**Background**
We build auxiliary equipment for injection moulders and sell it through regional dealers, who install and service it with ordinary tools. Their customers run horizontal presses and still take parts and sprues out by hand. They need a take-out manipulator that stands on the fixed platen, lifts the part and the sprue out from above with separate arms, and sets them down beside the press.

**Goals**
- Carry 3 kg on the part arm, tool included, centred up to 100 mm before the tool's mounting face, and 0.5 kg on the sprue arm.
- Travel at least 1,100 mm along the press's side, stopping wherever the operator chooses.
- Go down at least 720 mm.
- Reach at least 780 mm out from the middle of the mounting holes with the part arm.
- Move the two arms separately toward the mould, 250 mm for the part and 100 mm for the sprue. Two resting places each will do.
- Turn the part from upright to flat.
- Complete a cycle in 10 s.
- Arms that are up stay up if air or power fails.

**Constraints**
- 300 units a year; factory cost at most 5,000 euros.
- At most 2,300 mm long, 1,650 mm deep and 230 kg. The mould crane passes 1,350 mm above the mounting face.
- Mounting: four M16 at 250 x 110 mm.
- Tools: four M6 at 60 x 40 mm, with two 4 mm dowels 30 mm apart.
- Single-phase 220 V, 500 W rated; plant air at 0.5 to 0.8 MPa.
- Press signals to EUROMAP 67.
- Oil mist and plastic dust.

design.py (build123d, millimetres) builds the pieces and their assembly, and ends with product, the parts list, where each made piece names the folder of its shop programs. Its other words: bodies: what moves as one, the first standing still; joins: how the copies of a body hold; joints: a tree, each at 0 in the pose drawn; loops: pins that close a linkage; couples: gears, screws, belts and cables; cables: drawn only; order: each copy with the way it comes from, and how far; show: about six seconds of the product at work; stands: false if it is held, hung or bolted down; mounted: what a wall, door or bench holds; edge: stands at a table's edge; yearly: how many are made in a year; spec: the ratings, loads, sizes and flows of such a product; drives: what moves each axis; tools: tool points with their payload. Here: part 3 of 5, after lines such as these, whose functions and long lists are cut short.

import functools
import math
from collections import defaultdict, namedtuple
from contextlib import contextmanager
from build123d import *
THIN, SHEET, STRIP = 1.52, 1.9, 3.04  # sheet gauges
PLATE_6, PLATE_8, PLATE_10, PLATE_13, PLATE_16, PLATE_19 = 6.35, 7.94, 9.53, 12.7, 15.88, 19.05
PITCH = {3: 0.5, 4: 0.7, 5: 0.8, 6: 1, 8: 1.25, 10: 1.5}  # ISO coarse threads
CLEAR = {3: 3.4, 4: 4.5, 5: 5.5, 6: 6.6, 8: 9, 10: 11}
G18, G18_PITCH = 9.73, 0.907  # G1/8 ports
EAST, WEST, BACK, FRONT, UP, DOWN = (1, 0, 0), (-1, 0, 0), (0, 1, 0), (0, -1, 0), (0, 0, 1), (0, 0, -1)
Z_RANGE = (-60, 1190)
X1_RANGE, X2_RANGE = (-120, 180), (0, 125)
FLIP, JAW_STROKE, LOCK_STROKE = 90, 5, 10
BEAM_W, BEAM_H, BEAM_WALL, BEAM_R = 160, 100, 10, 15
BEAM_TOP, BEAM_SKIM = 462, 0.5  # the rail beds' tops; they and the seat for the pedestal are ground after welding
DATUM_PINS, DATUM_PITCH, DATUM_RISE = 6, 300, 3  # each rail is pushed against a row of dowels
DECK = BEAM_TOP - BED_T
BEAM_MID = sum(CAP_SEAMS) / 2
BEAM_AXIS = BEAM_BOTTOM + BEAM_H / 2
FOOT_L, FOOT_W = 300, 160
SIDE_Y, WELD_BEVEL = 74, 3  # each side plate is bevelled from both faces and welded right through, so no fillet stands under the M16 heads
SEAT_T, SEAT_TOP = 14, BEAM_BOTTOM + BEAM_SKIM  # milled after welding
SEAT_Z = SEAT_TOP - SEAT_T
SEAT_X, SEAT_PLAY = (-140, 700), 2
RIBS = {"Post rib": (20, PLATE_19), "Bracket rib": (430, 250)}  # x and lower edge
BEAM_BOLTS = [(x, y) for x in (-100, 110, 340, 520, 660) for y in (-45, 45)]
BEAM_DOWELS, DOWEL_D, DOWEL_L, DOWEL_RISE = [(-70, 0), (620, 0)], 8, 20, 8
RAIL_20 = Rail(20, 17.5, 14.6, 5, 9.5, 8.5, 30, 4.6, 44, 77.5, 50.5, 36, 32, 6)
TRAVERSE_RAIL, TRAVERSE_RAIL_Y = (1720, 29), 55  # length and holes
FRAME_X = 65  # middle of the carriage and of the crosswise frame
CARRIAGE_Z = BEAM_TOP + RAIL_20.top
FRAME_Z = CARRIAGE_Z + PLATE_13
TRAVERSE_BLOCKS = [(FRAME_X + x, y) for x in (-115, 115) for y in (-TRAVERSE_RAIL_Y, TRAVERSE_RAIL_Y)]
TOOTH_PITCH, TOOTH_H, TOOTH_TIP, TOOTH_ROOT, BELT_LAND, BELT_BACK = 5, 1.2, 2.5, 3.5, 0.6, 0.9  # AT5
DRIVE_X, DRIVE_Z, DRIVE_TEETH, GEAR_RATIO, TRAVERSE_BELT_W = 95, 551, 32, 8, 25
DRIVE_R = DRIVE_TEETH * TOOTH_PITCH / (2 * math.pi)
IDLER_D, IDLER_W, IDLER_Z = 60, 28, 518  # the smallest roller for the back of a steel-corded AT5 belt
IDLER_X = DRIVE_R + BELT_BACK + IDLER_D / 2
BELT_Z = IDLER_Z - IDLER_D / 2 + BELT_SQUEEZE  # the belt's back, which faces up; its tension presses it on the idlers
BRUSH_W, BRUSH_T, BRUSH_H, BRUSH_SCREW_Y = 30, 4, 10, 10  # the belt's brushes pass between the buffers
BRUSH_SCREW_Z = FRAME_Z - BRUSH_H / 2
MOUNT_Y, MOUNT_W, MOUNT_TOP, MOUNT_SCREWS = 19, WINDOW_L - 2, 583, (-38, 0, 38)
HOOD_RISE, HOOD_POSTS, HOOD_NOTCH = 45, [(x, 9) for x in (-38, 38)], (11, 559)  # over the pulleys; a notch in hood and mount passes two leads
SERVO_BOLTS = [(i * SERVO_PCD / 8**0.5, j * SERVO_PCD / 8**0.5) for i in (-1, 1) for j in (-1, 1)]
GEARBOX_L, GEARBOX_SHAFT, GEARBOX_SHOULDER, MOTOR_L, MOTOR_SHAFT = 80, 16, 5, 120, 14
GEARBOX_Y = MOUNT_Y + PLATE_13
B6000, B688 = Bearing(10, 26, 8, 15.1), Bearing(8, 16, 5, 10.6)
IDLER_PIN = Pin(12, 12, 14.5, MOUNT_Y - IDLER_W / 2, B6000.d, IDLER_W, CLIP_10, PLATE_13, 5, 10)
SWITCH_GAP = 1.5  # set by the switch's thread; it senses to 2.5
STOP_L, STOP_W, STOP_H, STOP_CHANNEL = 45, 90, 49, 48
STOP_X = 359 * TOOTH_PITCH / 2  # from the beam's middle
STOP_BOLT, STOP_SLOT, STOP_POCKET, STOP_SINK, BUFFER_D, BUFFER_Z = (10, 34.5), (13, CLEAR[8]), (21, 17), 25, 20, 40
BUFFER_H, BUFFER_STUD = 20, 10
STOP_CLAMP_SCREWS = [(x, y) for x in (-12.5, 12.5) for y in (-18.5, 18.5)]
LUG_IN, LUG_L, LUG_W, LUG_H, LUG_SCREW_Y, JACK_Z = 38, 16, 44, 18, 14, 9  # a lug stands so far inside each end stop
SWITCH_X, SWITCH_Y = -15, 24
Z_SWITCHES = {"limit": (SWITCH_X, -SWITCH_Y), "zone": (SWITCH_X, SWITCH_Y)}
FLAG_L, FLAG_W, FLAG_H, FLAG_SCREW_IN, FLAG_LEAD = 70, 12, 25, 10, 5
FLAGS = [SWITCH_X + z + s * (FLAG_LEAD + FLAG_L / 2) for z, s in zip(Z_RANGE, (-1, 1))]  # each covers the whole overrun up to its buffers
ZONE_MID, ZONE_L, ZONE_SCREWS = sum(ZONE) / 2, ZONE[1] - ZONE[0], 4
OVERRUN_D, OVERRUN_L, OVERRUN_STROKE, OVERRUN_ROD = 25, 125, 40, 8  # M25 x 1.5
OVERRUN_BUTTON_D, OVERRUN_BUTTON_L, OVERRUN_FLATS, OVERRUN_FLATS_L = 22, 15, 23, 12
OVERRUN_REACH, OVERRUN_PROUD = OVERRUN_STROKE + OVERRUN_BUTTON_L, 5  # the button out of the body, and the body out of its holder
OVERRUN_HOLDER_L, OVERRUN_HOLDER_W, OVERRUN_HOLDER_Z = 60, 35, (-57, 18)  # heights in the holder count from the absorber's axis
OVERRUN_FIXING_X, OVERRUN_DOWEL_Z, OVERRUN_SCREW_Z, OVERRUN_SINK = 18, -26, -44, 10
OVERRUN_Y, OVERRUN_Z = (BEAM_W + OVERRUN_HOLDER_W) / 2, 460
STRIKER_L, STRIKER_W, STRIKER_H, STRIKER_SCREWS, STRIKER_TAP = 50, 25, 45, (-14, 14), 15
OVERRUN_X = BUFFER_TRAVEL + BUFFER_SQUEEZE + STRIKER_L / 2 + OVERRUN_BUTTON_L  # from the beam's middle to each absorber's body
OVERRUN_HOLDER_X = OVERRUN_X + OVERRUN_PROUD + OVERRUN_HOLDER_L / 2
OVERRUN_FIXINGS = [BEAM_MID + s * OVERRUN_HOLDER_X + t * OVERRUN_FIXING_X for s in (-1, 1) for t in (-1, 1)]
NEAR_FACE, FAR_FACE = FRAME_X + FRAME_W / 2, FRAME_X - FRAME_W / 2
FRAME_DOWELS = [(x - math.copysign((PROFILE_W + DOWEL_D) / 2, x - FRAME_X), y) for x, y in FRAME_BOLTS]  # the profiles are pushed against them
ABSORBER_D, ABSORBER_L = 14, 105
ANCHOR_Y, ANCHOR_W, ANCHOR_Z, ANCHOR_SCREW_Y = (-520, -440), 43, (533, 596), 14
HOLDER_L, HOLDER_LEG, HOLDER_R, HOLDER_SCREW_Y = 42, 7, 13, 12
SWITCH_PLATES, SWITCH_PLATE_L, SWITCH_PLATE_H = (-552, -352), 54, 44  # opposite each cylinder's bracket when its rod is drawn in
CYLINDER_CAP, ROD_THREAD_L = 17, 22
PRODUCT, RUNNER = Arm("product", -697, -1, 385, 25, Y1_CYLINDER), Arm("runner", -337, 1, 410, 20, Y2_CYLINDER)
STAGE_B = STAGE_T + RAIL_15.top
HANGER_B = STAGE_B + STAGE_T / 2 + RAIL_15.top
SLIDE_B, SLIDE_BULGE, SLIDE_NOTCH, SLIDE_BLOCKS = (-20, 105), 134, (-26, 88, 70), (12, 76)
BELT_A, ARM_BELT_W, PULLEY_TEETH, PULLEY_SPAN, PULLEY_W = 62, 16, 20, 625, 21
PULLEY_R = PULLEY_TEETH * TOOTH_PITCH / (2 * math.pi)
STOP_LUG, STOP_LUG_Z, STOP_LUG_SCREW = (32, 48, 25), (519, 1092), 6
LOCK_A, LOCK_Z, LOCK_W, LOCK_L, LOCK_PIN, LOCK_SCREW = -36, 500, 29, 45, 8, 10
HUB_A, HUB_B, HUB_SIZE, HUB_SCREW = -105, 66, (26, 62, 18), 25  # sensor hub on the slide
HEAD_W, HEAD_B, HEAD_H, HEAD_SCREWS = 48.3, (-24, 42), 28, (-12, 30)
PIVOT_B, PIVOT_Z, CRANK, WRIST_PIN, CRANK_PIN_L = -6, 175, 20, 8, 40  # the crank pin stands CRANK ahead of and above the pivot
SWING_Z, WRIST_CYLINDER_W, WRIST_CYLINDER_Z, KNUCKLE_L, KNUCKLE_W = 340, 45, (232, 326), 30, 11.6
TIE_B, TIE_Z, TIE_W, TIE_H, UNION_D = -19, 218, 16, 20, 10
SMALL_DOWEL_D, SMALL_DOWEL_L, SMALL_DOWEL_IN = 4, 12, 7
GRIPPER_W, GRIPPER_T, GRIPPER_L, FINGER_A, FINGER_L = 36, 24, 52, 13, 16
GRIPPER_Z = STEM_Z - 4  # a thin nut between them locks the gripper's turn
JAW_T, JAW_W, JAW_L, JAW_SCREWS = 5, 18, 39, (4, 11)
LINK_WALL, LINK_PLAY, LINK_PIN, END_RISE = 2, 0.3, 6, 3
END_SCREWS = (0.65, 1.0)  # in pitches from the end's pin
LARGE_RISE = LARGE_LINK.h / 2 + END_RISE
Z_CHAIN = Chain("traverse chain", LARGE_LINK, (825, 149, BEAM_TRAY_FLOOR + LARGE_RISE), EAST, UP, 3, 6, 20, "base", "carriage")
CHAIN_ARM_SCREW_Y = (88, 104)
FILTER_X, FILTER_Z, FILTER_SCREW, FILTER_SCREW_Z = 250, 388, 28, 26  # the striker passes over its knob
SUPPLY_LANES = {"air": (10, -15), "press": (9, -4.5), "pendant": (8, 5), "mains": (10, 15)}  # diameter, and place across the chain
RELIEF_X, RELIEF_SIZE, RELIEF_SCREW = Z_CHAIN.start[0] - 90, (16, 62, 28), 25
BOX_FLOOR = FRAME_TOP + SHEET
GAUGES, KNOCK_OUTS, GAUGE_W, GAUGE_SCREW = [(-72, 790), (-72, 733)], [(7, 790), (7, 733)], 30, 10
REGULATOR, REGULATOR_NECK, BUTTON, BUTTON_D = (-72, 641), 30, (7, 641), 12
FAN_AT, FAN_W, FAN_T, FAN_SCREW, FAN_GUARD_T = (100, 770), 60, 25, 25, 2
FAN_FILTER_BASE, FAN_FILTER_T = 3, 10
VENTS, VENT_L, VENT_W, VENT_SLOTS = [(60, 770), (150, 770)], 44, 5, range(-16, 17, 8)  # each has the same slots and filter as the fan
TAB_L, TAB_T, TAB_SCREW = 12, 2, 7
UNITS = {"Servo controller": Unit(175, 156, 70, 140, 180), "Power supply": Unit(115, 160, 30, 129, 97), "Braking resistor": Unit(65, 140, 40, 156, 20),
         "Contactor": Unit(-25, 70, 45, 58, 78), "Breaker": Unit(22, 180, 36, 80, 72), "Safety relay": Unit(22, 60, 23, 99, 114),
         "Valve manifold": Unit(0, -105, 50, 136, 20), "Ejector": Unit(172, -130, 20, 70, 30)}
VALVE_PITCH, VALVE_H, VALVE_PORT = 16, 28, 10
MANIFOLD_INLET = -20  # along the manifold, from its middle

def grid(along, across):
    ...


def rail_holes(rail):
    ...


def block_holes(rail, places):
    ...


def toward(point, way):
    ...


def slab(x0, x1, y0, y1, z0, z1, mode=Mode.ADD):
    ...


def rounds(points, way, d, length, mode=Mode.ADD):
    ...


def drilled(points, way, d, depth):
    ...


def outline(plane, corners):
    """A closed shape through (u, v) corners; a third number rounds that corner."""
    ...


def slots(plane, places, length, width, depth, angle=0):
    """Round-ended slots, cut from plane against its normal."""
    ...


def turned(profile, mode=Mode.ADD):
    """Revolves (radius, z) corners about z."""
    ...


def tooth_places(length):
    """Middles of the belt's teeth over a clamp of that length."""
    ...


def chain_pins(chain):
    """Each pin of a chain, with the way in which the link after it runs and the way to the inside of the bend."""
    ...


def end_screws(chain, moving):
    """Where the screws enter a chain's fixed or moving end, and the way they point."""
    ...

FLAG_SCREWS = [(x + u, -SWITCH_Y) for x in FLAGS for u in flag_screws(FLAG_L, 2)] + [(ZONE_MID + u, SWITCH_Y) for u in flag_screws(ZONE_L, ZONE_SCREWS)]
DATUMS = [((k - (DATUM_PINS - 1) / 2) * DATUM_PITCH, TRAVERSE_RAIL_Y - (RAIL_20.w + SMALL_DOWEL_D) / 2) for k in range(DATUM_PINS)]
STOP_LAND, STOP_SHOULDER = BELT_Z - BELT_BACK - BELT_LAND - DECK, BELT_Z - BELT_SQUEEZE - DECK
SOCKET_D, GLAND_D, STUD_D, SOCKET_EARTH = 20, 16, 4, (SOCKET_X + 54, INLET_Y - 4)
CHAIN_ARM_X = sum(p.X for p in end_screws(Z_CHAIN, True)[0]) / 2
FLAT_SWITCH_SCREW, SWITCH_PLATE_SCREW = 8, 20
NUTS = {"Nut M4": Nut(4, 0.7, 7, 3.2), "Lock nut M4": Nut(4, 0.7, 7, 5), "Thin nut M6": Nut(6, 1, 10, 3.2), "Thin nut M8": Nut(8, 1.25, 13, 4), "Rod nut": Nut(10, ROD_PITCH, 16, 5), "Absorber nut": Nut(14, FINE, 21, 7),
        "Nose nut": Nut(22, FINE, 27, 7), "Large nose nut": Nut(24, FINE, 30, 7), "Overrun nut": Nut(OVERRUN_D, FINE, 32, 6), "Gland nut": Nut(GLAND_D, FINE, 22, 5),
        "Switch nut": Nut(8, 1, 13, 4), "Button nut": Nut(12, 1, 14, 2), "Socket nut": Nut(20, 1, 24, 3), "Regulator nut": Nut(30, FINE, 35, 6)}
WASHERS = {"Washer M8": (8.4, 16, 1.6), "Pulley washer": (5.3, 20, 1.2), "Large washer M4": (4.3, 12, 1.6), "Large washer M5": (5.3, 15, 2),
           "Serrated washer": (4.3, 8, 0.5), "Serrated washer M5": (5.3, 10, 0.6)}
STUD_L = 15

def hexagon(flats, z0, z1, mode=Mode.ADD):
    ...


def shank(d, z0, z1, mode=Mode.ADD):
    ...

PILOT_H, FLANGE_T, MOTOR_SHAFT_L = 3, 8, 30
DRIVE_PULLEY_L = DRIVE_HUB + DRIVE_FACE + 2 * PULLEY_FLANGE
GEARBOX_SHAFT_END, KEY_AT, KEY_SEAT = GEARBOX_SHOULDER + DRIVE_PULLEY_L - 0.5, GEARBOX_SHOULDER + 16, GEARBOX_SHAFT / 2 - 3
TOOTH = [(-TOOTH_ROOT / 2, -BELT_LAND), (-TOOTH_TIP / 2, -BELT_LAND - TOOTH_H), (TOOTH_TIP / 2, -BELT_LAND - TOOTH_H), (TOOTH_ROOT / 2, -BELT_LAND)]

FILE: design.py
def make_traverse_belt():  # runs on straight under the loop on the carriage
    """On its pitch line, from end stop to end stop."""
    half = STOP_X + STOP_L / 2
    teeth = [(x + u, v) for x in tooth_places(2 * half) for u, v in TOOTH]
    with BuildPart() as belt:
        extrude(outline(Plane.XZ, [(half, -BELT_LAND), (half, BELT_BACK), (-half, BELT_BACK), (-half, -BELT_LAND), *teeth]), amount=TRAVERSE_BELT_W / 2, both=True)
    return belt.part


def make_belt_loop():
    """The bight that the idlers lift over the drive pulley, about the pulley's axis."""
    r, fall, wrap = DRIVE_R, DRIVE_Z - IDLER_Z, math.pi * DRIVE_R / 2
    idler, lift = IDLER_D / 2 + BELT_BACK, math.radians(68)

    def along(s, h):  # s from the top of the pulley, h toward the belt's back
        if s < wrap:
            return (r + h) * math.sin(s / r), (r + h) * math.cos(s / r)
        turn = max(s - wrap - fall, 0) / idler
        return IDLER_X - (idler - h) * math.cos(turn), -min(s - wrap, fall) - (idler - h) * math.sin(turn)

    end = wrap + fall + idler * lift
    inside = [along(k * TOOTH_PITCH + u, v) for k in range(int(end / TOOTH_PITCH)) for u, v in TOOTH if k or u > 0] + [along(end, -BELT_LAND)]
    back = [along(s, BELT_BACK) for s in (end, (end + wrap + fall) / 2, wrap + fall, wrap, wrap / 2, 0)]
    with BuildPart() as belt:
        with BuildSketch(Plane.XZ):
            with BuildLine():
                Polyline(back[5], (0, inside[0][1]), *inside, back[0])
                ThreePointArc(*back[:3])
                Line(*back[2:4])
                ThreePointArc(*back[3:])
            make_face()
            mirror(about=Plane.YZ)
        extrude(amount=TRAVERSE_BELT_W / 2, both=True)
    return belt.part


def make_arm_belt():
    """About the middle between its pulleys."""
    r, half, wrap = PULLEY_R, PULLEY_SPAN / 2, math.pi * PULLEY_R

    def along(s, h):  # up one run and over the top pulley
        turn = max(s - PULLEY_SPAN, 0) / r
        return (r + h) * math.cos(turn), min(s, PULLEY_SPAN) - half + (r + h) * math.sin(turn)

    inside = [along((k + 0.5) * TOOTH_PITCH + u, v) for k in range(round((PULLEY_SPAN + wrap) / TOOTH_PITCH)) for u, v in TOOTH]
    with BuildPart() as belt:
        with BuildSketch(Plane.YZ):
            SlotCenterToCenter(PULLEY_SPAN, 2 * (r + BELT_BACK), rotation=90)
            Polygon(*inside, *((-u, -v) for u, v in inside), align=None, mode=Mode.SUBTRACT)
        extrude(amount=ARM_BELT_W / 2, both=True)
    return belt.part


def make_belt_brush():
    """On an end of the carriage plate, at x = 0; its bristles stand on the belt's back, at z = 0."""
    half, rise = BRUSH_W / 2, FRAME_Z - BELT_Z
    with BuildPart() as brush:
        slab(0, BRUSH_T, -half, half, rise - BRUSH_H, rise)
        slab(1, BRUSH_T - 1, 1 - half, half - 1, 0, rise - BRUSH_H + 1)
        drilled([(0, s * BRUSH_SCREW_Y, BRUSH_SCREW_Z - BELT_Z) for s in (-1, 1)], EAST, CLEAR[4], BRUSH_T)
    return brush.part


def make_buffer():
    with BuildPart() as buffer:
        turned([(0, -BUFFER_STUD), (3, -BUFFER_STUD), (3, 0), (BUFFER_D / 2, 0), (BUFFER_D / 2, BUFFER_H, 3), (0, BUFFER_H)])
    return buffer.part


def make_overrun_absorber():  # its spring holds the rod out; drawn as one piece
    """From the front of its body; the button points to +z."""
    r, rod, button = OVERRUN_D / 2, OVERRUN_ROD / 2, OVERRUN_BUTTON_D / 2
    with BuildPart() as absorber:
        turned([(0, -OVERRUN_L), (r - 1, -OVERRUN_L), (r, 1 - OVERRUN_L), (r, -1), (r - 1, 0), (rod, 0), (rod, OVERRUN_STROKE), (button, OVERRUN_STROKE), (button, OVERRUN_REACH, 2), (0, OVERRUN_REACH)])
        for s in (-1, 1):
            slab(-r, r, s * OVERRUN_FLATS / 2, s * OVERRUN_D, -OVERRUN_L, OVERRUN_FLATS_L - OVERRUN_L, Mode.SUBTRACT)
    return absorber.part


# ================================================================ bought: air parts
PORT_DEEP = 6.5
ABSORBER_THREAD = 90
JOINT_THREAD = 14
Fitting = namedtuple("Fitting", "thread pitch thread_l flats tube rise reach")
LARGE_FITTING, SMALL_FITTING = Fitting(G18, G18_PITCH, 6, 13, 6, 14, 21), Fitting(5, PITCH[5], 4, 8, 4, 10, 15)
CHECK_VALVE = Fitting(G18, G18_PITCH, 6, 14, 8, 34, 21)
STRAIGHT_L = 16


def cylinder_ports(cylinder):
    """Nose end, then rear end; both face +y."""
    return [(0, cylinder.cap / 2, z) for z in (-CYLINDER_CAP / 2, CYLINDER_CAP / 2 - cylinder.length)]


def make_cylinder(cylinder):
    """From the shoulder behind its nose; the rod points to +z."""
    tube, cap, rear = cylinder.tube / 2, cylinder.cap / 2, CYLINDER_CAP - cylinder.length
    with BuildPart() as body:
        turned([(0, -cylinder.length), (cap - 1, -cylinder.length), (cap, 1 - cylinder.length), (cap, rear), (tube, rear), (tube, -CYLINDER_CAP), (cap, -CYLINDER_CAP), (cap, 0),
                (cylinder.nose / 2, 0), (cylinder.nose / 2, cylinder.nose_l), (cylinder.rod / 2 + 0.03, cylinder.nose_l), (cylinder.rod / 2 + 0.03, -CYLINDER_CAP - 1),
                (cylinder.bore / 2, -CYLINDER_CAP - 1), (cylinder.bore / 2, rear + 1), (0, rear + 1)])
        drilled(cylinder_ports(cylinder), FRONT, G18, PORT_DEEP)
    return body.part


def make_piston_rod(cylinder):
    """Drawn in, from the cylinder's shoulder."""
    front, back, r = -CYLINDER_CAP - 1 - cylinder.stroke, CYLINDER_CAP + 1 - cylinder.length, cylinder.bore / 2 - 0.03
    with BuildPart() as rod:
        turned([(0, back), (r, back), (r, front), (cylinder.rod / 2, front), (cylinder.rod / 2, cylinder.reach), (cylinder.thread / 2, cylinder.reach + 0.5),
                (cylinder.thread / 2, cylinder.reach + ROD_THREAD_L), (0, cylinder.reach + ROD_THREAD_L)])
    return rod.part


REED_L, REED_W, REED_H, REED_AT = 24, 6, 6, 40


def make_reed_switch(cylinder=None):
    """Lies toward -y on a barrel, held by its band; without one, on a flat face at y = 0."""
    r = cylinder.tube / 2 if cylinder else 0
    with BuildPart() as switch:
        slab(-REED_W / 2, REED_W / 2, -r - REED_H, -r + (0.5 if cylinder else 0), -REED_L / 2, REED_L / 2)
        if cylinder:
            shank(2 * r + 1, -4, 4)
            shank(2 * r, -REED_L, REED_L, Mode.SUBTRACT)
    return switch.part


def make_absorber():  # its button springs out by 16 when free; drawn pushed in
    """From its button; the body lies toward -z."""
    r = ABSORBER_D / 2
    with BuildPart() as absorber:
        turned([(0, 0), (r - 2, 0), (r - 1, -1), (r - 1, -9), (2, -9), (2, -11), (r - 1, -11), (r - 1, ABSORBER_THREAD - ABSORBER_L), (r, ABSORBER_THREAD - ABSORBER_L), (r, -ABSORBER_L), (0, -ABSORBER_L)])
    return absorber.part


def make_floating_joint(size):  # its ball floats by 0.5 and 5 degrees; drawn as one piece
    r, neck = size.outside / 2, size.flats / 2 - 1
    with BuildPart() as joint:
        turned([(0, -size.stud), (size.d / 2, -size.stud), (size.d / 2, 0), (r - 1, 0), (r, 1), (r, size.body, 3), (neck, size.body), (neck, size.length), (0, size.length)])
        hexagon(size.flats, size.body + (size.length - size.body) / 4, size.length)
        drilled([(0, 0, size.length)], DOWN, size.d, JOINT_THREAD)
    return joint.part

def make_fitting(fitting, elbow):
    """Screws into the face z = 0; an elbow takes its tube from +x."""
    d = fitting.tube + 5
    with BuildPart() as part:
        shank(fitting.thread, -fitting.thread_l, 0)
        hexagon(fitting.flats, 0, 4)
        shank(min(d, fitting.flats - 0.5), 4, fitting.rise + d / 2 + 0.5 if elbow else STRAIGHT_L)
        if elbow:
            rounds([(0, 0, fitting.rise)], EAST, min(d, fitting.flats - 0.5) - 0.4, fitting.reach)
            drilled([(fitting.reach, 0, fitting.rise)], WEST, fitting.tube + 0.2, fitting.reach)
        else:
            drilled([(0, 0, STRAIGHT_L)], DOWN, fitting.tube + 0.2, STRAIGHT_L - 2)
        shank(fitting.tube - 2, -fitting.thread_l, fitting.rise, Mode.SUBTRACT)
    return part.part


LOCK_PORT, LOCK_TIP = 33, HANGER_B + PLATE_13 - STAGE_B - STOP_LUG[1] / 2 - 2


def make_lock_cylinder():
    """On the hanger at y = 0; the pin shoots toward -y."""
    with BuildPart() as body:
        slab(-LOCK_W / 2, LOCK_W / 2, 0, LOCK_L, -LOCK_W / 2, LOCK_W / 2)
        chamfer(body.edges().filter_by(Axis.Y), 1)
        drilled([(0, 0, 0)], BACK, LOCK_PIN + 0.06, 4)
        drilled([(0, 4, 0)], BACK, 16, LOCK_STROKE + 8)
        drilled([(x, 0, z) for x, z in grid(2 * LOCK_SCREW, 2 * LOCK_SCREW)], BACK, CLEAR[4], LOCK_L)
        drilled([(-LOCK_W / 2, LOCK_PORT, 0)], EAST, 5, 4.5)
    return body.part


def make_lock_pin():
    with BuildPart() as pin:
        rounds([(0, -LOCK_TIP, 0)], BACK, LOCK_PIN, LOCK_TIP + LOCK_STROKE + 6)
        rounds([(0, LOCK_STROKE + 4, 0)], BACK, 15.94, 8)
    return pin.part


WRIST_B, CRANK_Z, WRIST_BORE, WRIST_CAP = PIVOT_B + CRANK, PIVOT_Z + CRANK, 40, 20
WRIST_PORTS = [(-12, WRIST_CYLINDER_Z[1] - 10), (12, WRIST_CYLINDER_Z[0] + 14)]
WRIST_REEDS = [(-4, WRIST_CYLINDER_Z[1] - 22), (4, WRIST_CYLINDER_Z[0] + 30)]
KNUCKLE_THREAD = 12


def make_wrist_cylinder():
    """Hangs from its eye at the origin."""
    half, (low, high) = WRIST_CYLINDER_W / 2, (z - SWING_Z for z in WRIST_CYLINDER_Z)
    with BuildPart() as body:
        slab(-half, half, -half, half, low, high)
        fillet(body.edges().filter_by(Axis.Z), 4)
        extrude(outline(Plane.YZ, [(-10, high), (10, high), (10, 10, 9), (-10, 10, 9)]), amount=HEAD_W / 2 - 0.15, both=True)
        drilled([(-HEAD_W / 2, 0, 0)], EAST, WRIST_PIN + 0.02, HEAD_W)
        shank(12.06, low, low + WRIST_CAP, Mode.SUBTRACT)
        shank(WRIST_BORE, low + WRIST_CAP, high - WRIST_CAP, Mode.SUBTRACT)
        drilled([(x, -half, z - SWING_Z) for x, z in WRIST_PORTS], BACK, 5, 4.5)
    return body.part


def make_wrist_rod():
    """From the shoulder on which its eye sits; drawn in, with the piston on the rear cap."""
    low, high = (z - CRANK_Z - KNUCKLE_L for z in WRIST_CYLINDER_Z)
    under, top = low + WRIST_CAP + 2 * CRANK, high - WRIST_CAP
    with BuildPart() as rod:
        turned([(0, 2 - KNUCKLE_THREAD), (4, 2 - KNUCKLE_THREAD), (4, 0), (6, 0), (6, under), (WRIST_BORE / 2 - 0.03, under), (WRIST_BORE / 2 - 0.03, top), (0, top)])
    return rod.part


def make_rod_eye():
    with BuildPart() as eye:
        extrude(outline(Plane.YZ, [(-8, KNUCKLE_L), (-8, -8, 7.5), (8, -8, 7.5), (8, KNUCKLE_L)]), amount=KNUCKLE_W / 2, both=True)
        drilled([(-KNUCKLE_W / 2, 0, 0)], EAST, WRIST_PIN + 0.05, KNUCKLE_W)
        drilled([(0, 0, KNUCKLE_L)], DOWN, 8, KNUCKLE_THREAD)
    return eye.part


UNION_L = 16


def make_union():
    with BuildPart() as union:
        shank(UNION_D, -TIE_H - 6, 0)
        hexagon(12, 0, 4)
        shank(11, 4, UNION_L)
        shank(6.2, -TIE_H - 6, UNION_L, Mode.SUBTRACT)
    return union.part


FINGER_T, FINGER_W, GRIPPER_STUD = 6, 10, 12
GRIPPER_PORTS = [(-6, -22), (6, -34)]  # b, and z under the top
JAW_Z = GRIPPER_Z - GRIPPER_L - 0.5


def make_gripper():
    with BuildPart() as body:
        Box(GRIPPER_W, GRIPPER_T, GRIPPER_L, align=(Align.CENTER, Align.CENTER, Align.MAX))
        chamfer(body.edges().filter_by(Axis.Z), 1)
        shank(8, 0, GRIPPER_STUD)
        slab(-GRIPPER_W, GRIPPER_W, -FINGER_W / 2 - 0.03, FINGER_W / 2 + 0.03, -GRIPPER_L, 4 - GRIPPER_L, Mode.SUBTRACT)
        slab(-GRIPPER_W, GRIPPER_W, -FINGER_W / 2 - 3, FINGER_W / 2 + 3, 4 - GRIPPER_L, 8 - GRIPPER_L, Mode.SUBTRACT)
        drilled([(GRIPPER_W / 2, b, z) for b, z in GRIPPER_PORTS], WEST, 5, 4.5)
    return body.part


def make_finger():
    """From its inner face, level with the jaw's top."""
    with BuildPart() as finger:
        slab(0, FINGER_T, -FINGER_W / 2, FINGER_W / 2, -FINGER_L, 5)
        slab(-3, FINGER_T, -FINGER_W / 2 - 2.9, FINGER_W / 2 + 2.9, 4.53, 8.47)
        drilled([(0, 0, -z) for z in JAW_SCREWS], EAST, CLEAR[3], FINGER_T)
    return finger.part


FILTER_OUT = 32  # its axis from the beam's face


def make_filter_regulator():
    with BuildPart() as unit:
        slab(-FILTER_SCREW - 8, FILTER_SCREW + 8, 0, 2, -10, FILTER_SCREW_Z + 8)
        slab(-20, 20, 2, FILTER_OUT + 20, -18, 18)
        with Locations((0, FILTER_OUT, 0)):
            with Locations((0, 0, -58)):
                Cylinder(18, 80)
            with Locations((0, 0, 36)):
                Cylinder(14, 36)
        rounds([(-28, FILTER_OUT, 0)], BACK, 14, 26)  # the shut-off's knob
        fillet(unit.faces().sort_by(Axis.Z)[0].edges(), 12)
        rounds([(-36, FILTER_OUT, 0)], EAST, 16, 72)
        for s in (-1, 1):
            drilled([(s * 36, FILTER_OUT, 0)], (-s, 0, 0), 10.2, 14)
        drilled([(s * FILTER_SCREW, 0, FILTER_SCREW_Z) for s in (-1, 1)], BACK, CLEAR[5], 2)
    return unit.part


REGULATOR_BODY, REGULATOR_THREAD = 40, 10


def make_regulator():
    """Behind the panel, from the panel's inner face."""
    with BuildPart() as body:
        Box(REGULATOR_BODY, REGULATOR_BODY, REGULATOR_BODY, align=(Align.CENTER, Align.CENTER, Align.MAX))
        chamfer(body.edges().filter_by(Axis.Z), 4)
        shank(REGULATOR_NECK, 0, REGULATOR_THREAD)
        hexagon(8, REGULATOR_THREAD, REGULATOR_THREAD + 12)
    return body.part


def make_regulator_knob():
    with BuildPart() as knob:
        turned([(0, REGULATOR_THREAD), (14, REGULATOR_THREAD), (13, REGULATOR_THREAD + 20, 3), (0, REGULATOR_THREAD + 20)])
        with PolarLocations(15, 10):
            Cylinder(2.5, 80, mode=Mode.SUBTRACT)
        hexagon(7.97, REGULATOR_THREAD, REGULATOR_THREAD + 12.5, Mode.SUBTRACT)
    return knob.part


VALVE_TOP = BOX_FLOOR + UNITS["Valve manifold"].h + VALVE_H


def make_valve(coils, own_feed=False):
    with BuildPart() as valve:
        slab(-22, 22, -7.5, 7.5, 0, VALVE_H)
        for s in (1, -1)[:coils]:
            slab(s * 22, s * 50, -7, 7, 3, VALVE_H - 3)
        drilled([(s * VALVE_PORT, 0, VALVE_H) for s in (-1, 1)], DOWN, 6.2, 12)
        if own_feed:
            drilled([(0, 0, VALVE_H)], DOWN, 4.2, 12)
    return valve.part


# ================================================================ bought: electric parts and chains
FLAT_SWITCH_GRIP = 3.5  # under its sunk screw heads
SWITCH_L, FLAT_SWITCH_T, GAUGE_T, GAUGE_STEM, SOCKET_L, BUTTON_L = 40, 5.5, 10, 20, 18, 18


def make_proximity_switch():
    """From its sensing face; the body lies toward -z."""
    with BuildPart() as switch:
        turned([(0, 0), (3.4, 0), (4, -0.6), (4, 4 - SWITCH_L), (2.5, 4 - SWITCH_L), (2.5, -SWITCH_L), (0, -SWITCH_L)])
    return switch.part


def make_flat_switch():
    with BuildPart() as switch:
        slab(0, FLAT_SWITCH_T, -13, 13, -9, 9)
        drilled([(0, s * FLAT_SWITCH_SCREW, 0) for s in (-1, 1)], EAST, CLEAR[3], FLAT_SWITCH_T)
        drilled([(FLAT_SWITCH_GRIP, s * FLAT_SWITCH_SCREW, 0) for s in (-1, 1)], EAST, 6.2, FLAT_SWITCH_T)
    return switch.part


def make_sensor_hub():
    with BuildPart() as hub:
        Box(*HUB_SIZE, align=(Align.CENTER, Align.CENTER, Align.MIN))
        fillet(hub.edges().filter_by(Axis.Z), 5)
        drilled([(0, s * HUB_SCREW, 0) for s in (-1, 1)], UP, CLEAR[4], HUB_SIZE[2])
        drilled([(a, b, HUB_SIZE[2]) for a, b in grid(14, 20)], DOWN, 8, 6)
    return hub.part


def make_gauge():
    with BuildPart() as gauge:
        Box(GAUGE_W, GAUGE_W, GAUGE_T, align=(Align.CENTER, Align.CENTER, Align.MIN))
        fillet(gauge.edges().filter_by(Axis.Z), 3)
        slab(-11, 11, -2, 10, GAUGE_T - 0.5, GAUGE_T, Mode.SUBTRACT)
        rounds([(x, -8, GAUGE_T) for x in (-8, 0, 8)], UP, 5, 1)
        shank(13, -GAUGE_STEM, 0)
        drilled([(s * GAUGE_SCREW, s * GAUGE_SCREW, 0) for s in (-1, 1)], UP, 3, 8)
    return gauge.part


def make_button():
    with BuildPart() as button:
        turned([(0, -BUTTON_L), (5, -BUTTON_L), (5, -12), (BUTTON_D / 2, -12), (BUTTON_D / 2, 0), (7, 0), (7, 1.5), (4.5, 1.5), (4.5, 4.5, 1), (0, 4.5)])
    return button.part


def make_socket():
    with BuildPart() as socket:
        turned([(0, -SOCKET_L), (8, -SOCKET_L), (8, -10), (SOCKET_D / 2, -10), (SOCKET_D / 2, 0), (12.5, 0), (12.5, 2), (SOCKET_D / 2, 2), (SOCKET_D / 2, 11), (8, 11), (8, 1), (0, 1)])
        slab(6.5, 9, -1, 1, 1, 11)
        with PolarLocations(4, 3):
            Cylinder(1, 9, align=(Align.CENTER, Align.CENTER, Align.MIN))
    return socket.part


GLAND_THREAD, GLAND_L = 8, 25


def make_gland():  # its seal closes on the cable; drawn open
    with BuildPart() as gland:
        turned([(0, -GLAND_THREAD), (GLAND_D / 2, -GLAND_THREAD), (GLAND_D / 2, 0), (7.6, 0), (7.6, 5.5), (10.6, 5.5), (10.6, GLAND_L - 5.5), (7.6, GLAND_L), (0, GLAND_L)])
        hexagon(19, 0, 3.5)
        shank(10, -GLAND_THREAD, GLAND_L, Mode.SUBTRACT)
    return gland.part


def make_unit(name):
    """A cased unit on its two fixing tabs; what gets warm has ribs or louvres."""
    unit = UNITS[name]
    with BuildPart() as case:
        Box(unit.w, unit.l, unit.h, align=(Align.CENTER, Align.CENTER, Align.MIN))
        slab(-8, 8, -unit.l / 2 - TAB_L, unit.l / 2 + TAB_L, 0, TAB_T)
        drilled([(0, s * (unit.l / 2 + TAB_SCREW), 0) for s in (-1, 1)], UP, CLEAR[4], TAB_T)
        if name in ("Servo controller", "Power supply", "Braking resistor"):
            with Locations((-unit.w / 2, 0, unit.h / 2)):
                with GridLocations(0, 12, 1, int(unit.l / 12) - 1):
                    Box(unit.w / 4, 6, unit.h - 8, mode=Mode.SUBTRACT)
        if name == "Breaker":
            slab(-14, 14, -4, 4, unit.h, unit.h + 10)
        if name == "Valve manifold":
            drilled([(unit.w / 2, MANIFOLD_INLET, unit.h / 2)], WEST, G18, PORT_DEEP)
    return case.part


def make_fan_frame():
    with BuildPart() as frame:
        with BuildSketch(Plane.XY, Plane.XY.offset(FAN_T - 4)):
            RectangleRounded(FAN_W, FAN_W, 4)
        extrude(amount=4)
        shank(FAN_W - 0.4, 0, FAN_T)
        shank(FAN_W - 3, 0, FAN_T, Mode.SUBTRACT)
        shank(31, 0, 3)
        with PolarLocations(22, 3):
            Box(14, 3.8, 3, align=(Align.CENTER, Align.CENTER, Align.MIN))
        drilled([(x, y, 0) for x, y in grid(2 * FAN_SCREW, 2 * FAN_SCREW)], UP, 4.3, FAN_T)
    return frame.part


def make_fan_rotor():
    with BuildPart() as rotor:
        shank(31, 3.4, FAN_T - 0.5)
        shank(6, 3, 4)
        with Locations((0, 0, 14)):
            with PolarLocations(20, 7):
                Box(13, 22, 1.2, rotation=(50, 0, 0))
    return rotor.part


def make_fan_guard():
    with BuildPart() as guard:
        with BuildSketch():
            RectangleRounded(FAN_W, FAN_W, 4)
            for r in (28, 21, 14):
                Circle(r, mode=Mode.SUBTRACT)
                Circle(r - 5)
            Rectangle(FAN_W - 2, 2)
            Rectangle(2, FAN_W - 2)
        extrude(amount=FAN_GUARD_T)
        drilled([(x, y, 0) for x, y in grid(2 * FAN_SCREW, 2 * FAN_SCREW)], UP, CLEAR[4], FAN_GUARD_T)
    return guard.part


def make_fan_filter():  # its mat lies under a cover that clips off; drawn as one piece
    with BuildPart() as part:
        with BuildSketch():
            RectangleRounded(FAN_W, FAN_W, 4)
        extrude(amount=FAN_FILTER_BASE)
        shank(FAN_W - 4, 0, FAN_FILTER_T)
        slots(Plane.XY.offset(FAN_FILTER_T), [(0, k) for k in VENT_SLOTS], VENT_L - 4, VENT_W, 2)
        drilled([(x, y, 0) for x, y in grid(2 * FAN_SCREW, 2 * FAN_SCREW)], UP, CLEAR[4], FAN_FILTER_BASE)
    return part.part


def pierced_by(name, length, width):
    """Where cables and tubes pass a grommet's membrane."""
    inward = PLACES[name][0].inverse()
    for line in CABLES:
        points = [(inward * Location(at)).position for _, at, _ in line["through"]]
        for a, b in zip(points, points[1:]):
            if (a.Z - SHEET / 2) * (b.Z - SHEET / 2) < 0:
                at = a + (b - a) * ((SHEET / 2 - a.Z) / (b.Z - a.Z))
                if abs(at.X) < length / 2 and abs(at.Y) < width / 2:
                    yield (at.X, at.Y, 0), line["d"]


def make_grommet(name, length, width):
    """From the sheet's near face; round if it is as long as wide. Its membrane closes round each line."""
    holes = list(pierced_by(name, length, width))
    with BuildPart() as grommet:
        for grow, z0, z1, mode in ((4, -2.2, 0, Mode.ADD), (0, 0, SHEET, Mode.ADD), (4, SHEET, SHEET + 2.2, Mode.ADD), (-6, -2.2, 0, Mode.SUBTRACT), (-6, SHEET, SHEET + 2.2, Mode.SUBTRACT)):
            with BuildSketch(Plane.XY.offset(z0)):
                Circle((width + grow) / 2) if length == width else SlotOverall(length + grow, width + grow)
            extrude(amount=z1 - z0, mode=mode)
        for at, d in holes:
            drilled([at], UP, d + 0.2, SHEET)
    return grommet.part


def make_cable_clamp():  # its two halves are drawn shut, as one
    with BuildPart() as clamp:
        Box(*RELIEF_SIZE, align=(Align.CENTER, Align.CENTER, Align.MIN))
        for d, across in SUPPLY_LANES.values():
            drilled([(-RELIEF_SIZE[0] / 2, across, LARGE_RISE)], EAST, d + 0.2, RELIEF_SIZE[0])
        drilled([(0, s * RELIEF_SCREW, 0) for s in (-1, 1)], UP, 4, 8)
    return clamp.part


RING_T, RING_L = 0.8, 18


def make_ring_terminal():
    with BuildPart() as terminal:
        shank(8.5, 0, RING_T)
        slab(0, 9, -2, 2, 0, RING_T)
        rounds([(7.8, 0, 2.6)], EAST, 4.9, RING_L - 7.8)
        shank(4.3, 0, RING_T, Mode.SUBTRACT)
    return terminal.part


END_TAB = 6


def link_plates(link, x, reach, inner):
    """Two side plates about the pin at x, drawn out by reach: the inner pair with pins, or the outer pair with eyes."""
    face = link.w / 2 - (LINK_WALL + LINK_PLAY if inner else 0)
    for s in (-1, 1):
        rounds([(x, s * face, 0)], (0, -s, 0), link.h, LINK_WALL)
        slab(x, x + reach, s * face, s * (face - LINK_WALL), -link.h / 2, link.h / 2)
        if inner:
            rounds([(x, s * face, 0)], (0, s, 0), LINK_PIN, LINK_WALL + LINK_PLAY)
        else:
            drilled([(x, s * face, 0)], (0, -s, 0), LINK_PIN + 0.4, LINK_WALL)


def make_link(link):
    reach = link.pitch - link.h / 2 - 0.5
    with BuildPart() as part:
        link_plates(link, 0, reach, False)
        link_plates(link, link.pitch, -reach, True)
        with Locations(*((link.pitch / 2, 0, s * (link.h - LINK_WALL) / 2) for s in (-1, 1))):
            Box(0.45 * link.pitch, link.w, LINK_WALL)
        with Locations((link.pitch / 2, 0, (LINK_WALL - link.h) / 2)):  # the lid that closes the outside of the bend
            Box(0.9 * link.pitch, link.w - 4 * (LINK_WALL + LINK_PLAY), LINK_WALL)
    return part.part


def make_chain_end(link, moving):
    s, length, under = 1 if moving else -1, link.pitch + 6, -link.h / 2 - END_RISE
    with BuildPart() as end:
        link_plates(link, 0, s * length, not moving)
        slab(s * (link.h / 2 + 1), s * length, -link.w / 2, link.w / 2, under, under + END_TAB)
        drilled([(s * k * link.pitch, 0, under) for k in END_SCREWS], UP, 4, END_TAB)
    return end.part


# ================================================================ where each copy sits, and how it gets there
PLACES, BODIES, JOINS, STEPS = defaultdict(list), defaultdict(list), [], [[]]
JOINTS, LOOPS, COUPLES, DRIVES, SCREWS = [], [], [], [], {}


def xyz(v):
    return [round(c, 3) + 0.0 for c in Vector(v)]


def frame(point, z, x):
    return Location(Plane(point, x_dir=x, z_dir=z))


def back(way):
    return -Vector(way)


def copies(piece, body, places):
    first = len(PLACES[piece])
    PLACES[piece] += [p if isinstance(p, Location) else Location(p) for p in places]
    names = [f"{piece}-{k + 1}" for k in range(first, len(PLACES[piece]))]
    BODIES[body] += names
    return names


def put(names, way=None, travel=60):
    """One step of the assembly; way is where the copies come from, or a word for how they are laid in."""
    how = {} if way is None else {"in_place": way} if isinstance(way, str) else {"from": xyz(way), "travel": travel}
    STEPS[-1].append({"put": names, **how})
    return names


def fit(piece, body, places, way=None, travel=60):
    return put(copies(piece, body, places), way, travel)


def join(names, other, how):
    JOINS.extend([name, other, how] for name in names)


@contextmanager
def group(name, way, travel):
    STEPS.append([])
    yield
    steps = STEPS.pop()
    STEPS[-1].append({"group": name, "steps": steps})
    put([f"@{name}"], way, travel)


def screw(kind, d, length, body, points, way, sideways=None):
    """Screws whose heads bear at points and whose tips point along way."""
    piece = f"{kind} screw M{d}x{length}"
    SCREWS[piece] = (kind, d, length)
    names = copies(piece, body, [toward(p, back(way)) for p in points])
    if sideways:
        STEPS[-1].append({"put": names, "path": [xyz(back(way) * (length + 2)), xyz(sideways)]})
    else:
        put(names, back(way), length + 2)


def nut(piece, body, points, way, travel=45):
    """Nuts or washers that stand on points toward way."""
    return fit(piece, body, [toward(p, way) for p in points], way, travel)


def clinch(d, sheet, body, points, way):
    """Nuts that are pressed into a sheet at points, on its face toward way."""
    join(nut(f"Clinch nut M{d}", body, points, way, 8), sheet, "press")


def bonding_screws(body, points, way, size=("Cover", 4, 8), washer="Serrated washer"):
    """Their serrated washers bite through the powder, and so earth the sheet."""
    nut(washer, body, points, back(way), 8)
    screw(*size, body, [Vector(p) - Vector(way) * WASHERS[washer][2] for p in points], way)


EARTH_LUG_Z = SHEET + WASHERS["Serrated washer"][2] + NUTS["Nut M4"].h


def earth_point(sheet, body, under, way):
    """A pressed-in stud in a pad that is masked from the powder; the lug, which points along way, lies between two nuts."""
    up, washer = lambda z: Vector(under) + Vector(UP) * z, WASHERS["Serrated washer"][2]
    join(fit("Earth stud", body, [under], DOWN, STUD_L + 2), sheet, "press")
    nut("Serrated washer", body, [up(SHEET)], UP, STUD_L)
    nut("Nut M4", body, [up(SHEET + washer)], UP, STUD_L)
    fit("Earth terminal", body, [frame(up(EARTH_LUG_Z), UP, way)], UP, STUD_L)
    nut("Serrated washer", body, [up(EARTH_LUG_Z + RING_T)], UP, STUD_L)
    nut("Lock nut M4", body, [up(EARTH_LUG_Z + RING_T + washer)], UP, STUD_L)


def joint(name, kind, on, moves, at, axis, span=None, **more):
    JOINTS.append({"name": name, "type": kind, "on": on, "moves": moves, "at": xyz(at), "axis": xyz(axis), **({"range": list(span)} if span else {}), **more})


def drive(name, by, rated, speed, peak=None):
    DRIVES.append({"joint": name, "by": by, "rated": rated, "peak": peak or rated, "speed": speed})


def wheel_on_pin(name, pieces, pin, bearing, on, holder, at, way, x):
    """Presses a pin into holder at its face; the wheel follows on two bearings, then the circlip."""
    wheel_piece, pin_piece, clip_piece, size = pieces
    out = lambda distance: Vector(at) + Vector(way) * distance
    join(fit(pin_piece, on, [toward(at, way)], way, 20), holder, "press")
    washer = f"Large washer M{pin.screw}"
    nut(washer, on, [out(-pin.plate)], back(way), 10)
    screw("Cap", pin.screw, pin.screw_l, on, [out(-pin.plate - WASHERS[washer][2])], way)
    with group(name, way, 40):
        wheel = fit(wheel_piece, name, [frame(out(pin.collar_l + pin.seat_l / 2), way, x)])[0]
        for distance, side in ((pin.collar_l, back(way)), (pin.collar_l + pin.seat_l - bearing.w, way)):
            outer = copies(f"Bearing {size} outer ring", name, [toward(out(distance), way)])
            put(outer + copies(f"Bearing {size} inner ring", on, [toward(out(distance), way)]), side, 15)
            join(outer, wheel, "press")
    nut(clip_piece, on, [out(pin.collar_l + pin.seat_l + 0.05)], way, 10)
    return wheel


def absorber(body, tip, way, seat_at, nut_way=None):
    """Screwed in until its button stands at tip, pointing along way, and locked by a nut on seat_at."""
    fit("Shock absorber", body, [toward(tip, way)], back(way), ABSORBER_L + 5)
    nut("Absorber nut", body, [seat_at], nut_way or back(way), 65)


def proximity_switch(body, tip, way, seat_at):
    fit("Proximity switch", body, [toward(tip, way)], back(way), 30)
    nut("Switch nut", body, [seat_at], back(way), 25)


def chain_end(chain, moving, sheet=SHEET):
    at, way, inward = chain_pins(chain)[-1] if moving else (chain.start, chain.heading, chain.inward)
    body = chain.moving if moving else chain.fixed
    fit(f"{chain.link.name} {'moving' if moving else 'fixed'} chain end", body, [frame(at, inward, way)], inward, 30)
    screw("Button", 4, 2 * int((sheet + END_TAB + 0.2) / 2), body, [p - Vector(inward) * sheet for p in end_screws(chain, moving)[0]], inward)


END_STOPS = [Location((BEAM_MID + s * STOP_X, 0, DECK), (0, 0, 90 - 90 * s)) for s in (-1, 1)]


def on_stop(stop, x, y, z):
    return (stop * Location((x, y, z))).position


def build_base():
    foot = fit("Foot plate", "base", [(0, 0, 0)])[0]
    ribs = [fit(name, "base", [(x, 0, z)], UP)[0] for name, (x, z) in RIBS.items()]
    sides = [fit("Pedestal side", "base", [(0, s * SIDE_Y, 0)], (0, s, 0))[0] for s in (-1, 1)]
    top = fit("Seat plate", "base", [(0, 0, SEAT_Z)], UP)[0]
    for side in sides:
        join([foot, top, *ribs], side, "weld")
    join(ribs, top, "weld")
    join(ribs[:1], foot, "weld")
    join(fit("Dowel 8x20", "base", [(x, y, SEAT_TOP + DOWEL_RISE - DOWEL_L) for x, y in BEAM_DOWELS], UP, 25), top, "press")
    with group("beam", UP, 60):
        beam = fit("Main beam", "base", [(BEAM_MID, 0, BEAM_AXIS)])[0]
        join(fit("Rail bed", "base", [Location((BEAM_MID, 0, DECK), (0, 0, turn)) for turn in (0, 180)], UP), beam, "weld")
        join(fit("Dowel 4x12", "base", [(BEAM_MID + x, s * y, BEAM_TOP + DATUM_RISE - SMALL_DOWEL_L) for x, y in DATUMS for s in (-1, 1)], UP, 15), beam, "press")
    for (x0, x1), sideways in (((SEAT_X[0], 0), (-100, 0, 0)), ((0, FOOT_L / 2), (100, 0, 0)), ((FOOT_L / 2, SEAT_X[1]), None)):
        screw("Cap", 10, 25, "base", [(x, y, SEAT_Z) for x, y in BEAM_BOLTS if x0 < x < x1], UP, sideways)
    rails = [(BEAM_MID, s * TRAVERSE_RAIL_Y, BEAM_TOP) for s in (-1, 1)]
    fit("Traverse rail", "base", rails, UP)
    screw("Cap", RAIL_20.screw, 22, "base", [(x + u, y, z + RAIL_20.h - RAIL_20.sink) for x, y, z in rails for u in rail_holes(TRAVERSE_RAIL)], DOWN)
    fit("Traverse block", "carriage", [(x, y, BEAM_TOP) for x, y in TRAVERSE_BLOCKS], WEST, 480)
    fit("Switch flag", "base", [(x, -SWITCH_Y, DECK) for x in FLAGS], UP)
    fit("Zone strip", "base", [(ZONE_MID, SWITCH_Y, DECK)], UP)
    screw("Countersunk", 4, 35, "base", [(x, y, DECK + FLAG_H) for x, y in FLAG_SCREWS], DOWN)
    fit("Tension lug", "base", [on_stop(stop, -LUG_IN, 0, 0) for stop in END_STOPS], UP)
    screw("Countersunk", 6, 25, "base", [on_stop(stop, -LUG_IN, s * LUG_SCREW_Y, LUG_H) for stop in END_STOPS for s in (-1, 1)], DOWN)
    fit("End stop", "base", END_STOPS, UP)
    bolts = lambda z: [on_stop(stop, STOP_BOLT[0], s * STOP_BOLT[1], STOP_H - STOP_SINK + z) for stop in END_STOPS for s in (-1, 1)]
    nut("Washer M8", "base", bolts(0), UP, 25)
    screw("Cap", 8, 35, "base", bolts(WASHERS["Washer M8"][2]), DOWN)
    for end, stop, way in zip(("home", "far"), END_STOPS, (EAST, WEST)):
        nut("Buffer", "base", [on_stop(stop, -STOP_L / 2, s * STOP_BOLT[1], BUFFER_Z) for s in (-1, 1)], way, 15)
        with group(f"{end} jack screw", way, 45):
            screw("Cap", 6, 30, "base", [on_stop(stop, -STOP_L / 2 - 30, 0, JACK_Z)], back(way))
            fit("Thin nut M6", "base", [toward(on_stop(stop, -LUG_IN - LUG_L / 2, 0, JACK_Z), way)], back(way), 40)
    fit("Traverse belt", "base", [(BEAM_MID, 0, BELT_Z - BELT_BACK)], UP)


def build_overrun_absorbers():
    """Each is screwed in until the striker presses it almost home as the carriage touches the buffers, and locked."""
    rear, axis = BEAM_W / 2, lambda x: (BEAM_MID + x, OVERRUN_Y, OVERRUN_Z)
    dowels = [toward((x, rear + DOWEL_RISE, OVERRUN_Z + OVERRUN_DOWEL_Z), FRONT) for x in OVERRUN_FIXINGS]
    join(fit("Dowel 8x20", "base", dowels, BACK, 25), "Main beam-1", "press")
    fit("Overrun holder", "base", [axis(s * OVERRUN_HOLDER_X) for s in (-1, 1)], BACK)
    screw("Cap", 8, 35, "base", [(x, rear + OVERRUN_HOLDER_W - OVERRUN_SINK, OVERRUN_Z + OVERRUN_SCREW_Z) for x in OVERRUN_FIXINGS], FRONT)
    for s, outward in ((-1, WEST), (1, EAST)):
        fit("Overrun absorber", "base", [toward(axis(s * OVERRUN_X), back(outward))], outward, OVERRUN_L + 5)
        nut("Overrun nut", "base", [axis(s * (OVERRUN_HOLDER_X + OVERRUN_HOLDER_L / 2))], outward, 65)


def clamp_traverse_belt():
    """Once it is threaded under the idlers and over the drive pulley."""
    fit("Belt plate", "base", [on_stop(stop, 0, 0, STOP_SHOULDER) for stop in END_STOPS], UP)
    screw("Cap", 5, 16, "base", [on_stop(stop, x, y, STOP_SHOULDER + PLATE_6) for stop in END_STOPS for x, y in STOP_CLAMP_SCREWS], DOWN)
    for face, way in ((FAR_FACE, WEST), (NEAR_FACE, EAST)):
        fit("Belt brush", "carriage", [frame((face, 0, BELT_Z), UP, way)], way)
        screw("Button", 4, 10, "carriage", [(face + way[0] * BRUSH_T, s * BRUSH_SCREW_Y, BRUSH_SCREW_Z) for s in (-1, 1)], back(way))

def build_carriage():
    body, axis = "carriage", lambda y: (DRIVE_X, y, DRIVE_Z)
    bolts = lambda y: [(DRIVE_X + x, y, DRIVE_Z + z) for x, z in SERVO_BOLTS]
    idlers = {}
    # The range is the controller's; beyond each end come a limit flag, a shock absorber and last the buffers.
    joint("Z", "slide", "base", body, (FRAME_X, 0, CARRIAGE_Z), EAST, Z_RANGE)
    with group("carriage", UP, 80):
        plate = fit("Carriage plate", body, [(FRAME_X, 0, CARRIAGE_Z)])[0]
        join(fit("Dowel 8x20", body, [(x, y, CARRIAGE_Z) for x, y in FRAME_DOWELS], UP, 25), plate, "press")
        join(fit("Dowel 8x20", body, [(FRAME_X, OVERRUN_Y, FRAME_Z - DOWEL_L)], UP, 25), plate, "press")
        fit("Striker", body, [(FRAME_X, OVERRUN_Y, CARRIAGE_Z)], DOWN)
        screw("Cap", 8, 25, body, [(FRAME_X + x, OVERRUN_Y, FRAME_Z) for x in STRIKER_SCREWS], DOWN)
        with group("traverse drive", UP, 60):
            mount = fit("Motor mount", body, [axis(MOUNT_Y)])[0]
            gearbox = [frame(axis(GEARBOX_Y), FRONT, EAST)]
            put(copies("Gearbox case", body, gearbox) + copies("Gearbox output", "drive pulley", gearbox) + copies("Gearbox input", "servo rotor", gearbox), BACK)
            screw("Button", 5, 25, body, bolts(MOUNT_Y), BACK)  # their low heads clear the idlers' faces
            fit("Key", "drive pulley", [frame((DRIVE_X + KEY_SEAT, GEARBOX_Y - KEY_AT, DRIVE_Z), EAST, BACK)], EAST, 6)
            fit("Drive pulley", "drive pulley", [frame(axis(GEARBOX_Y - GEARBOX_SHOULDER), FRONT, EAST)], FRONT)
            end = GEARBOX_Y - GEARBOX_SHOULDER - DRIVE_PULLEY_L
            nut("Pulley washer", "drive pulley", [axis(end)], FRONT)
            screw("Cap", 5, 12, "drive pulley", [axis(end - WASHERS["Pulley washer"][2])], BACK)
            motor = [frame(axis(GEARBOX_Y + GEARBOX_L), FRONT, EAST)]
            servo = put(copies("Servo motor", body, motor) + copies("Servo rotor", "servo rotor", motor), BACK)
            join(servo[1:], "Gearbox input-1", "clamp")
            screw("Cap", 5, 16, body, bolts(GEARBOX_Y + GEARBOX_L + FLANGE_T), FRONT)
            for name, s in (("home idler", -1), ("far idler", 1)):
                at = (DRIVE_X + s * IDLER_X, MOUNT_Y, IDLER_Z)
                idler = wheel_on_pin(name, ("Idler", "Idler pin", "Circlip 10", 6000), IDLER_PIN, B6000, body, mount, at, FRONT, EAST)
                joint(name, "hinge", body, name, at, FRONT)
                idlers[name] = idler
            fit("Belt loop", body, [axis(0)], "threaded")  # one belt with the straight run; a piece of its own so that it rides along
        screw("Cap", 6, 25, body, [(DRIVE_X + x, MOUNT_Y + PLATE_13 / 2, CARRIAGE_Z) for x in MOUNT_SCREWS], UP)
    screw("Cap", RAIL_20.screw, 12, body, [(x, y, FRAME_Z - 6) for x, y in block_holes(RAIL_20, TRAVERSE_BLOCKS)], DOWN)
    posts = lambda y: [(DRIVE_X + x, y, DRIVE_Z + z) for x, z in HOOD_POSTS]
    nut("Hood post", body, posts(MOUNT_Y), FRONT, 12)
    fit("Pulley hood", body, [axis(MOUNT_Y - HOOD_RISE)], UP, 90)
    screw("Button", 4, 8, body, posts(MOUNT_Y - HOOD_RISE - SHEET), BACK)
    for x, y in Z_SWITCHES.values():
        proximity_switch(body, (x, y, DECK + FLAG_H + SWITCH_GAP), DOWN, (x, y, FRAME_Z))
    fit("Chain arm", body, [(CHAIN_ARM_X, 0, FRAME_Z)], UP)
    screw("Cap", 5, 12, body, [(CHAIN_ARM_X, y, FRAME_Z + STRIP) for y in CHAIN_ARM_SCREW_Y], DOWN)
    chain_end(Z_CHAIN, True, STRIP)
    for name in ("drive pulley", "servo rotor"):
        joint(name, "hinge", body, name, axis(GEARBOX_Y), FRONT)
    COUPLES.append({"follows": "drive pulley", "drive": "Z", "ratio": 360 / (DRIVE_TEETH * TOOTH_PITCH), "between": ["Drive pulley-1", "Traverse belt-1"], "belt": "Belt loop-1"})
    for name, idler in idlers.items():
        COUPLES.append({"follows": name, "drive": "Z", "ratio": round(-360 / (math.pi * IDLER_D), 3), "between": [idler, "Traverse belt-1"], "friction": True})
    COUPLES.append({"follows": "servo rotor", "drive": "drive pulley", "ratio": GEAR_RATIO, "between": ["Gearbox input-1", "Gearbox output-1"], "unit": True})
    drive("Z", servo, 379, 1600, 710)  # 1.27 N m through 8:1, at 95 %; 4,800 rpm; the drive limits the torque to 2.4 N m. The load is 13 times the rotor's inertia


def bracket_faces(arm):
    """Of a slide's cylinder bracket: the face on the slide, and the other."""
    y = arm.y + arm.side * (SLIDE_B[0] if arm is PRODUCT else SLIDE_B[1])
    return y, y + PLATE_10


HOLDER_GAP = 18  # from an absorber's button to its holder
FIXED_TIPS = {"product": bracket_faces(PRODUCT)[0] - X1_RANGE[1], "runner": bracket_faces(RUNNER)[1] - X2_RANGE[0]}
HOLDER_Y = {arm.name: FIXED_TIPS[arm.name] + arm.side * (HOLDER_GAP + HOLDER_L / 2) for arm in (PRODUCT, RUNNER)}
ANCHOR_MID = sum(ANCHOR_Y) / 2
HOLDER_SCREWS = [y + s * HOLDER_SCREW_Y for y in HOLDER_Y.values() for s in (-1, 1)]
ANCHOR_SCREWS = [ANCHOR_MID + s * ANCHOR_SCREW_Y for s in (-1, 1)]
SWITCH_PLATE_SCREWS = [y + s * SWITCH_PLATE_SCREW for y in SWITCH_PLATES for s in (-1, 1)]
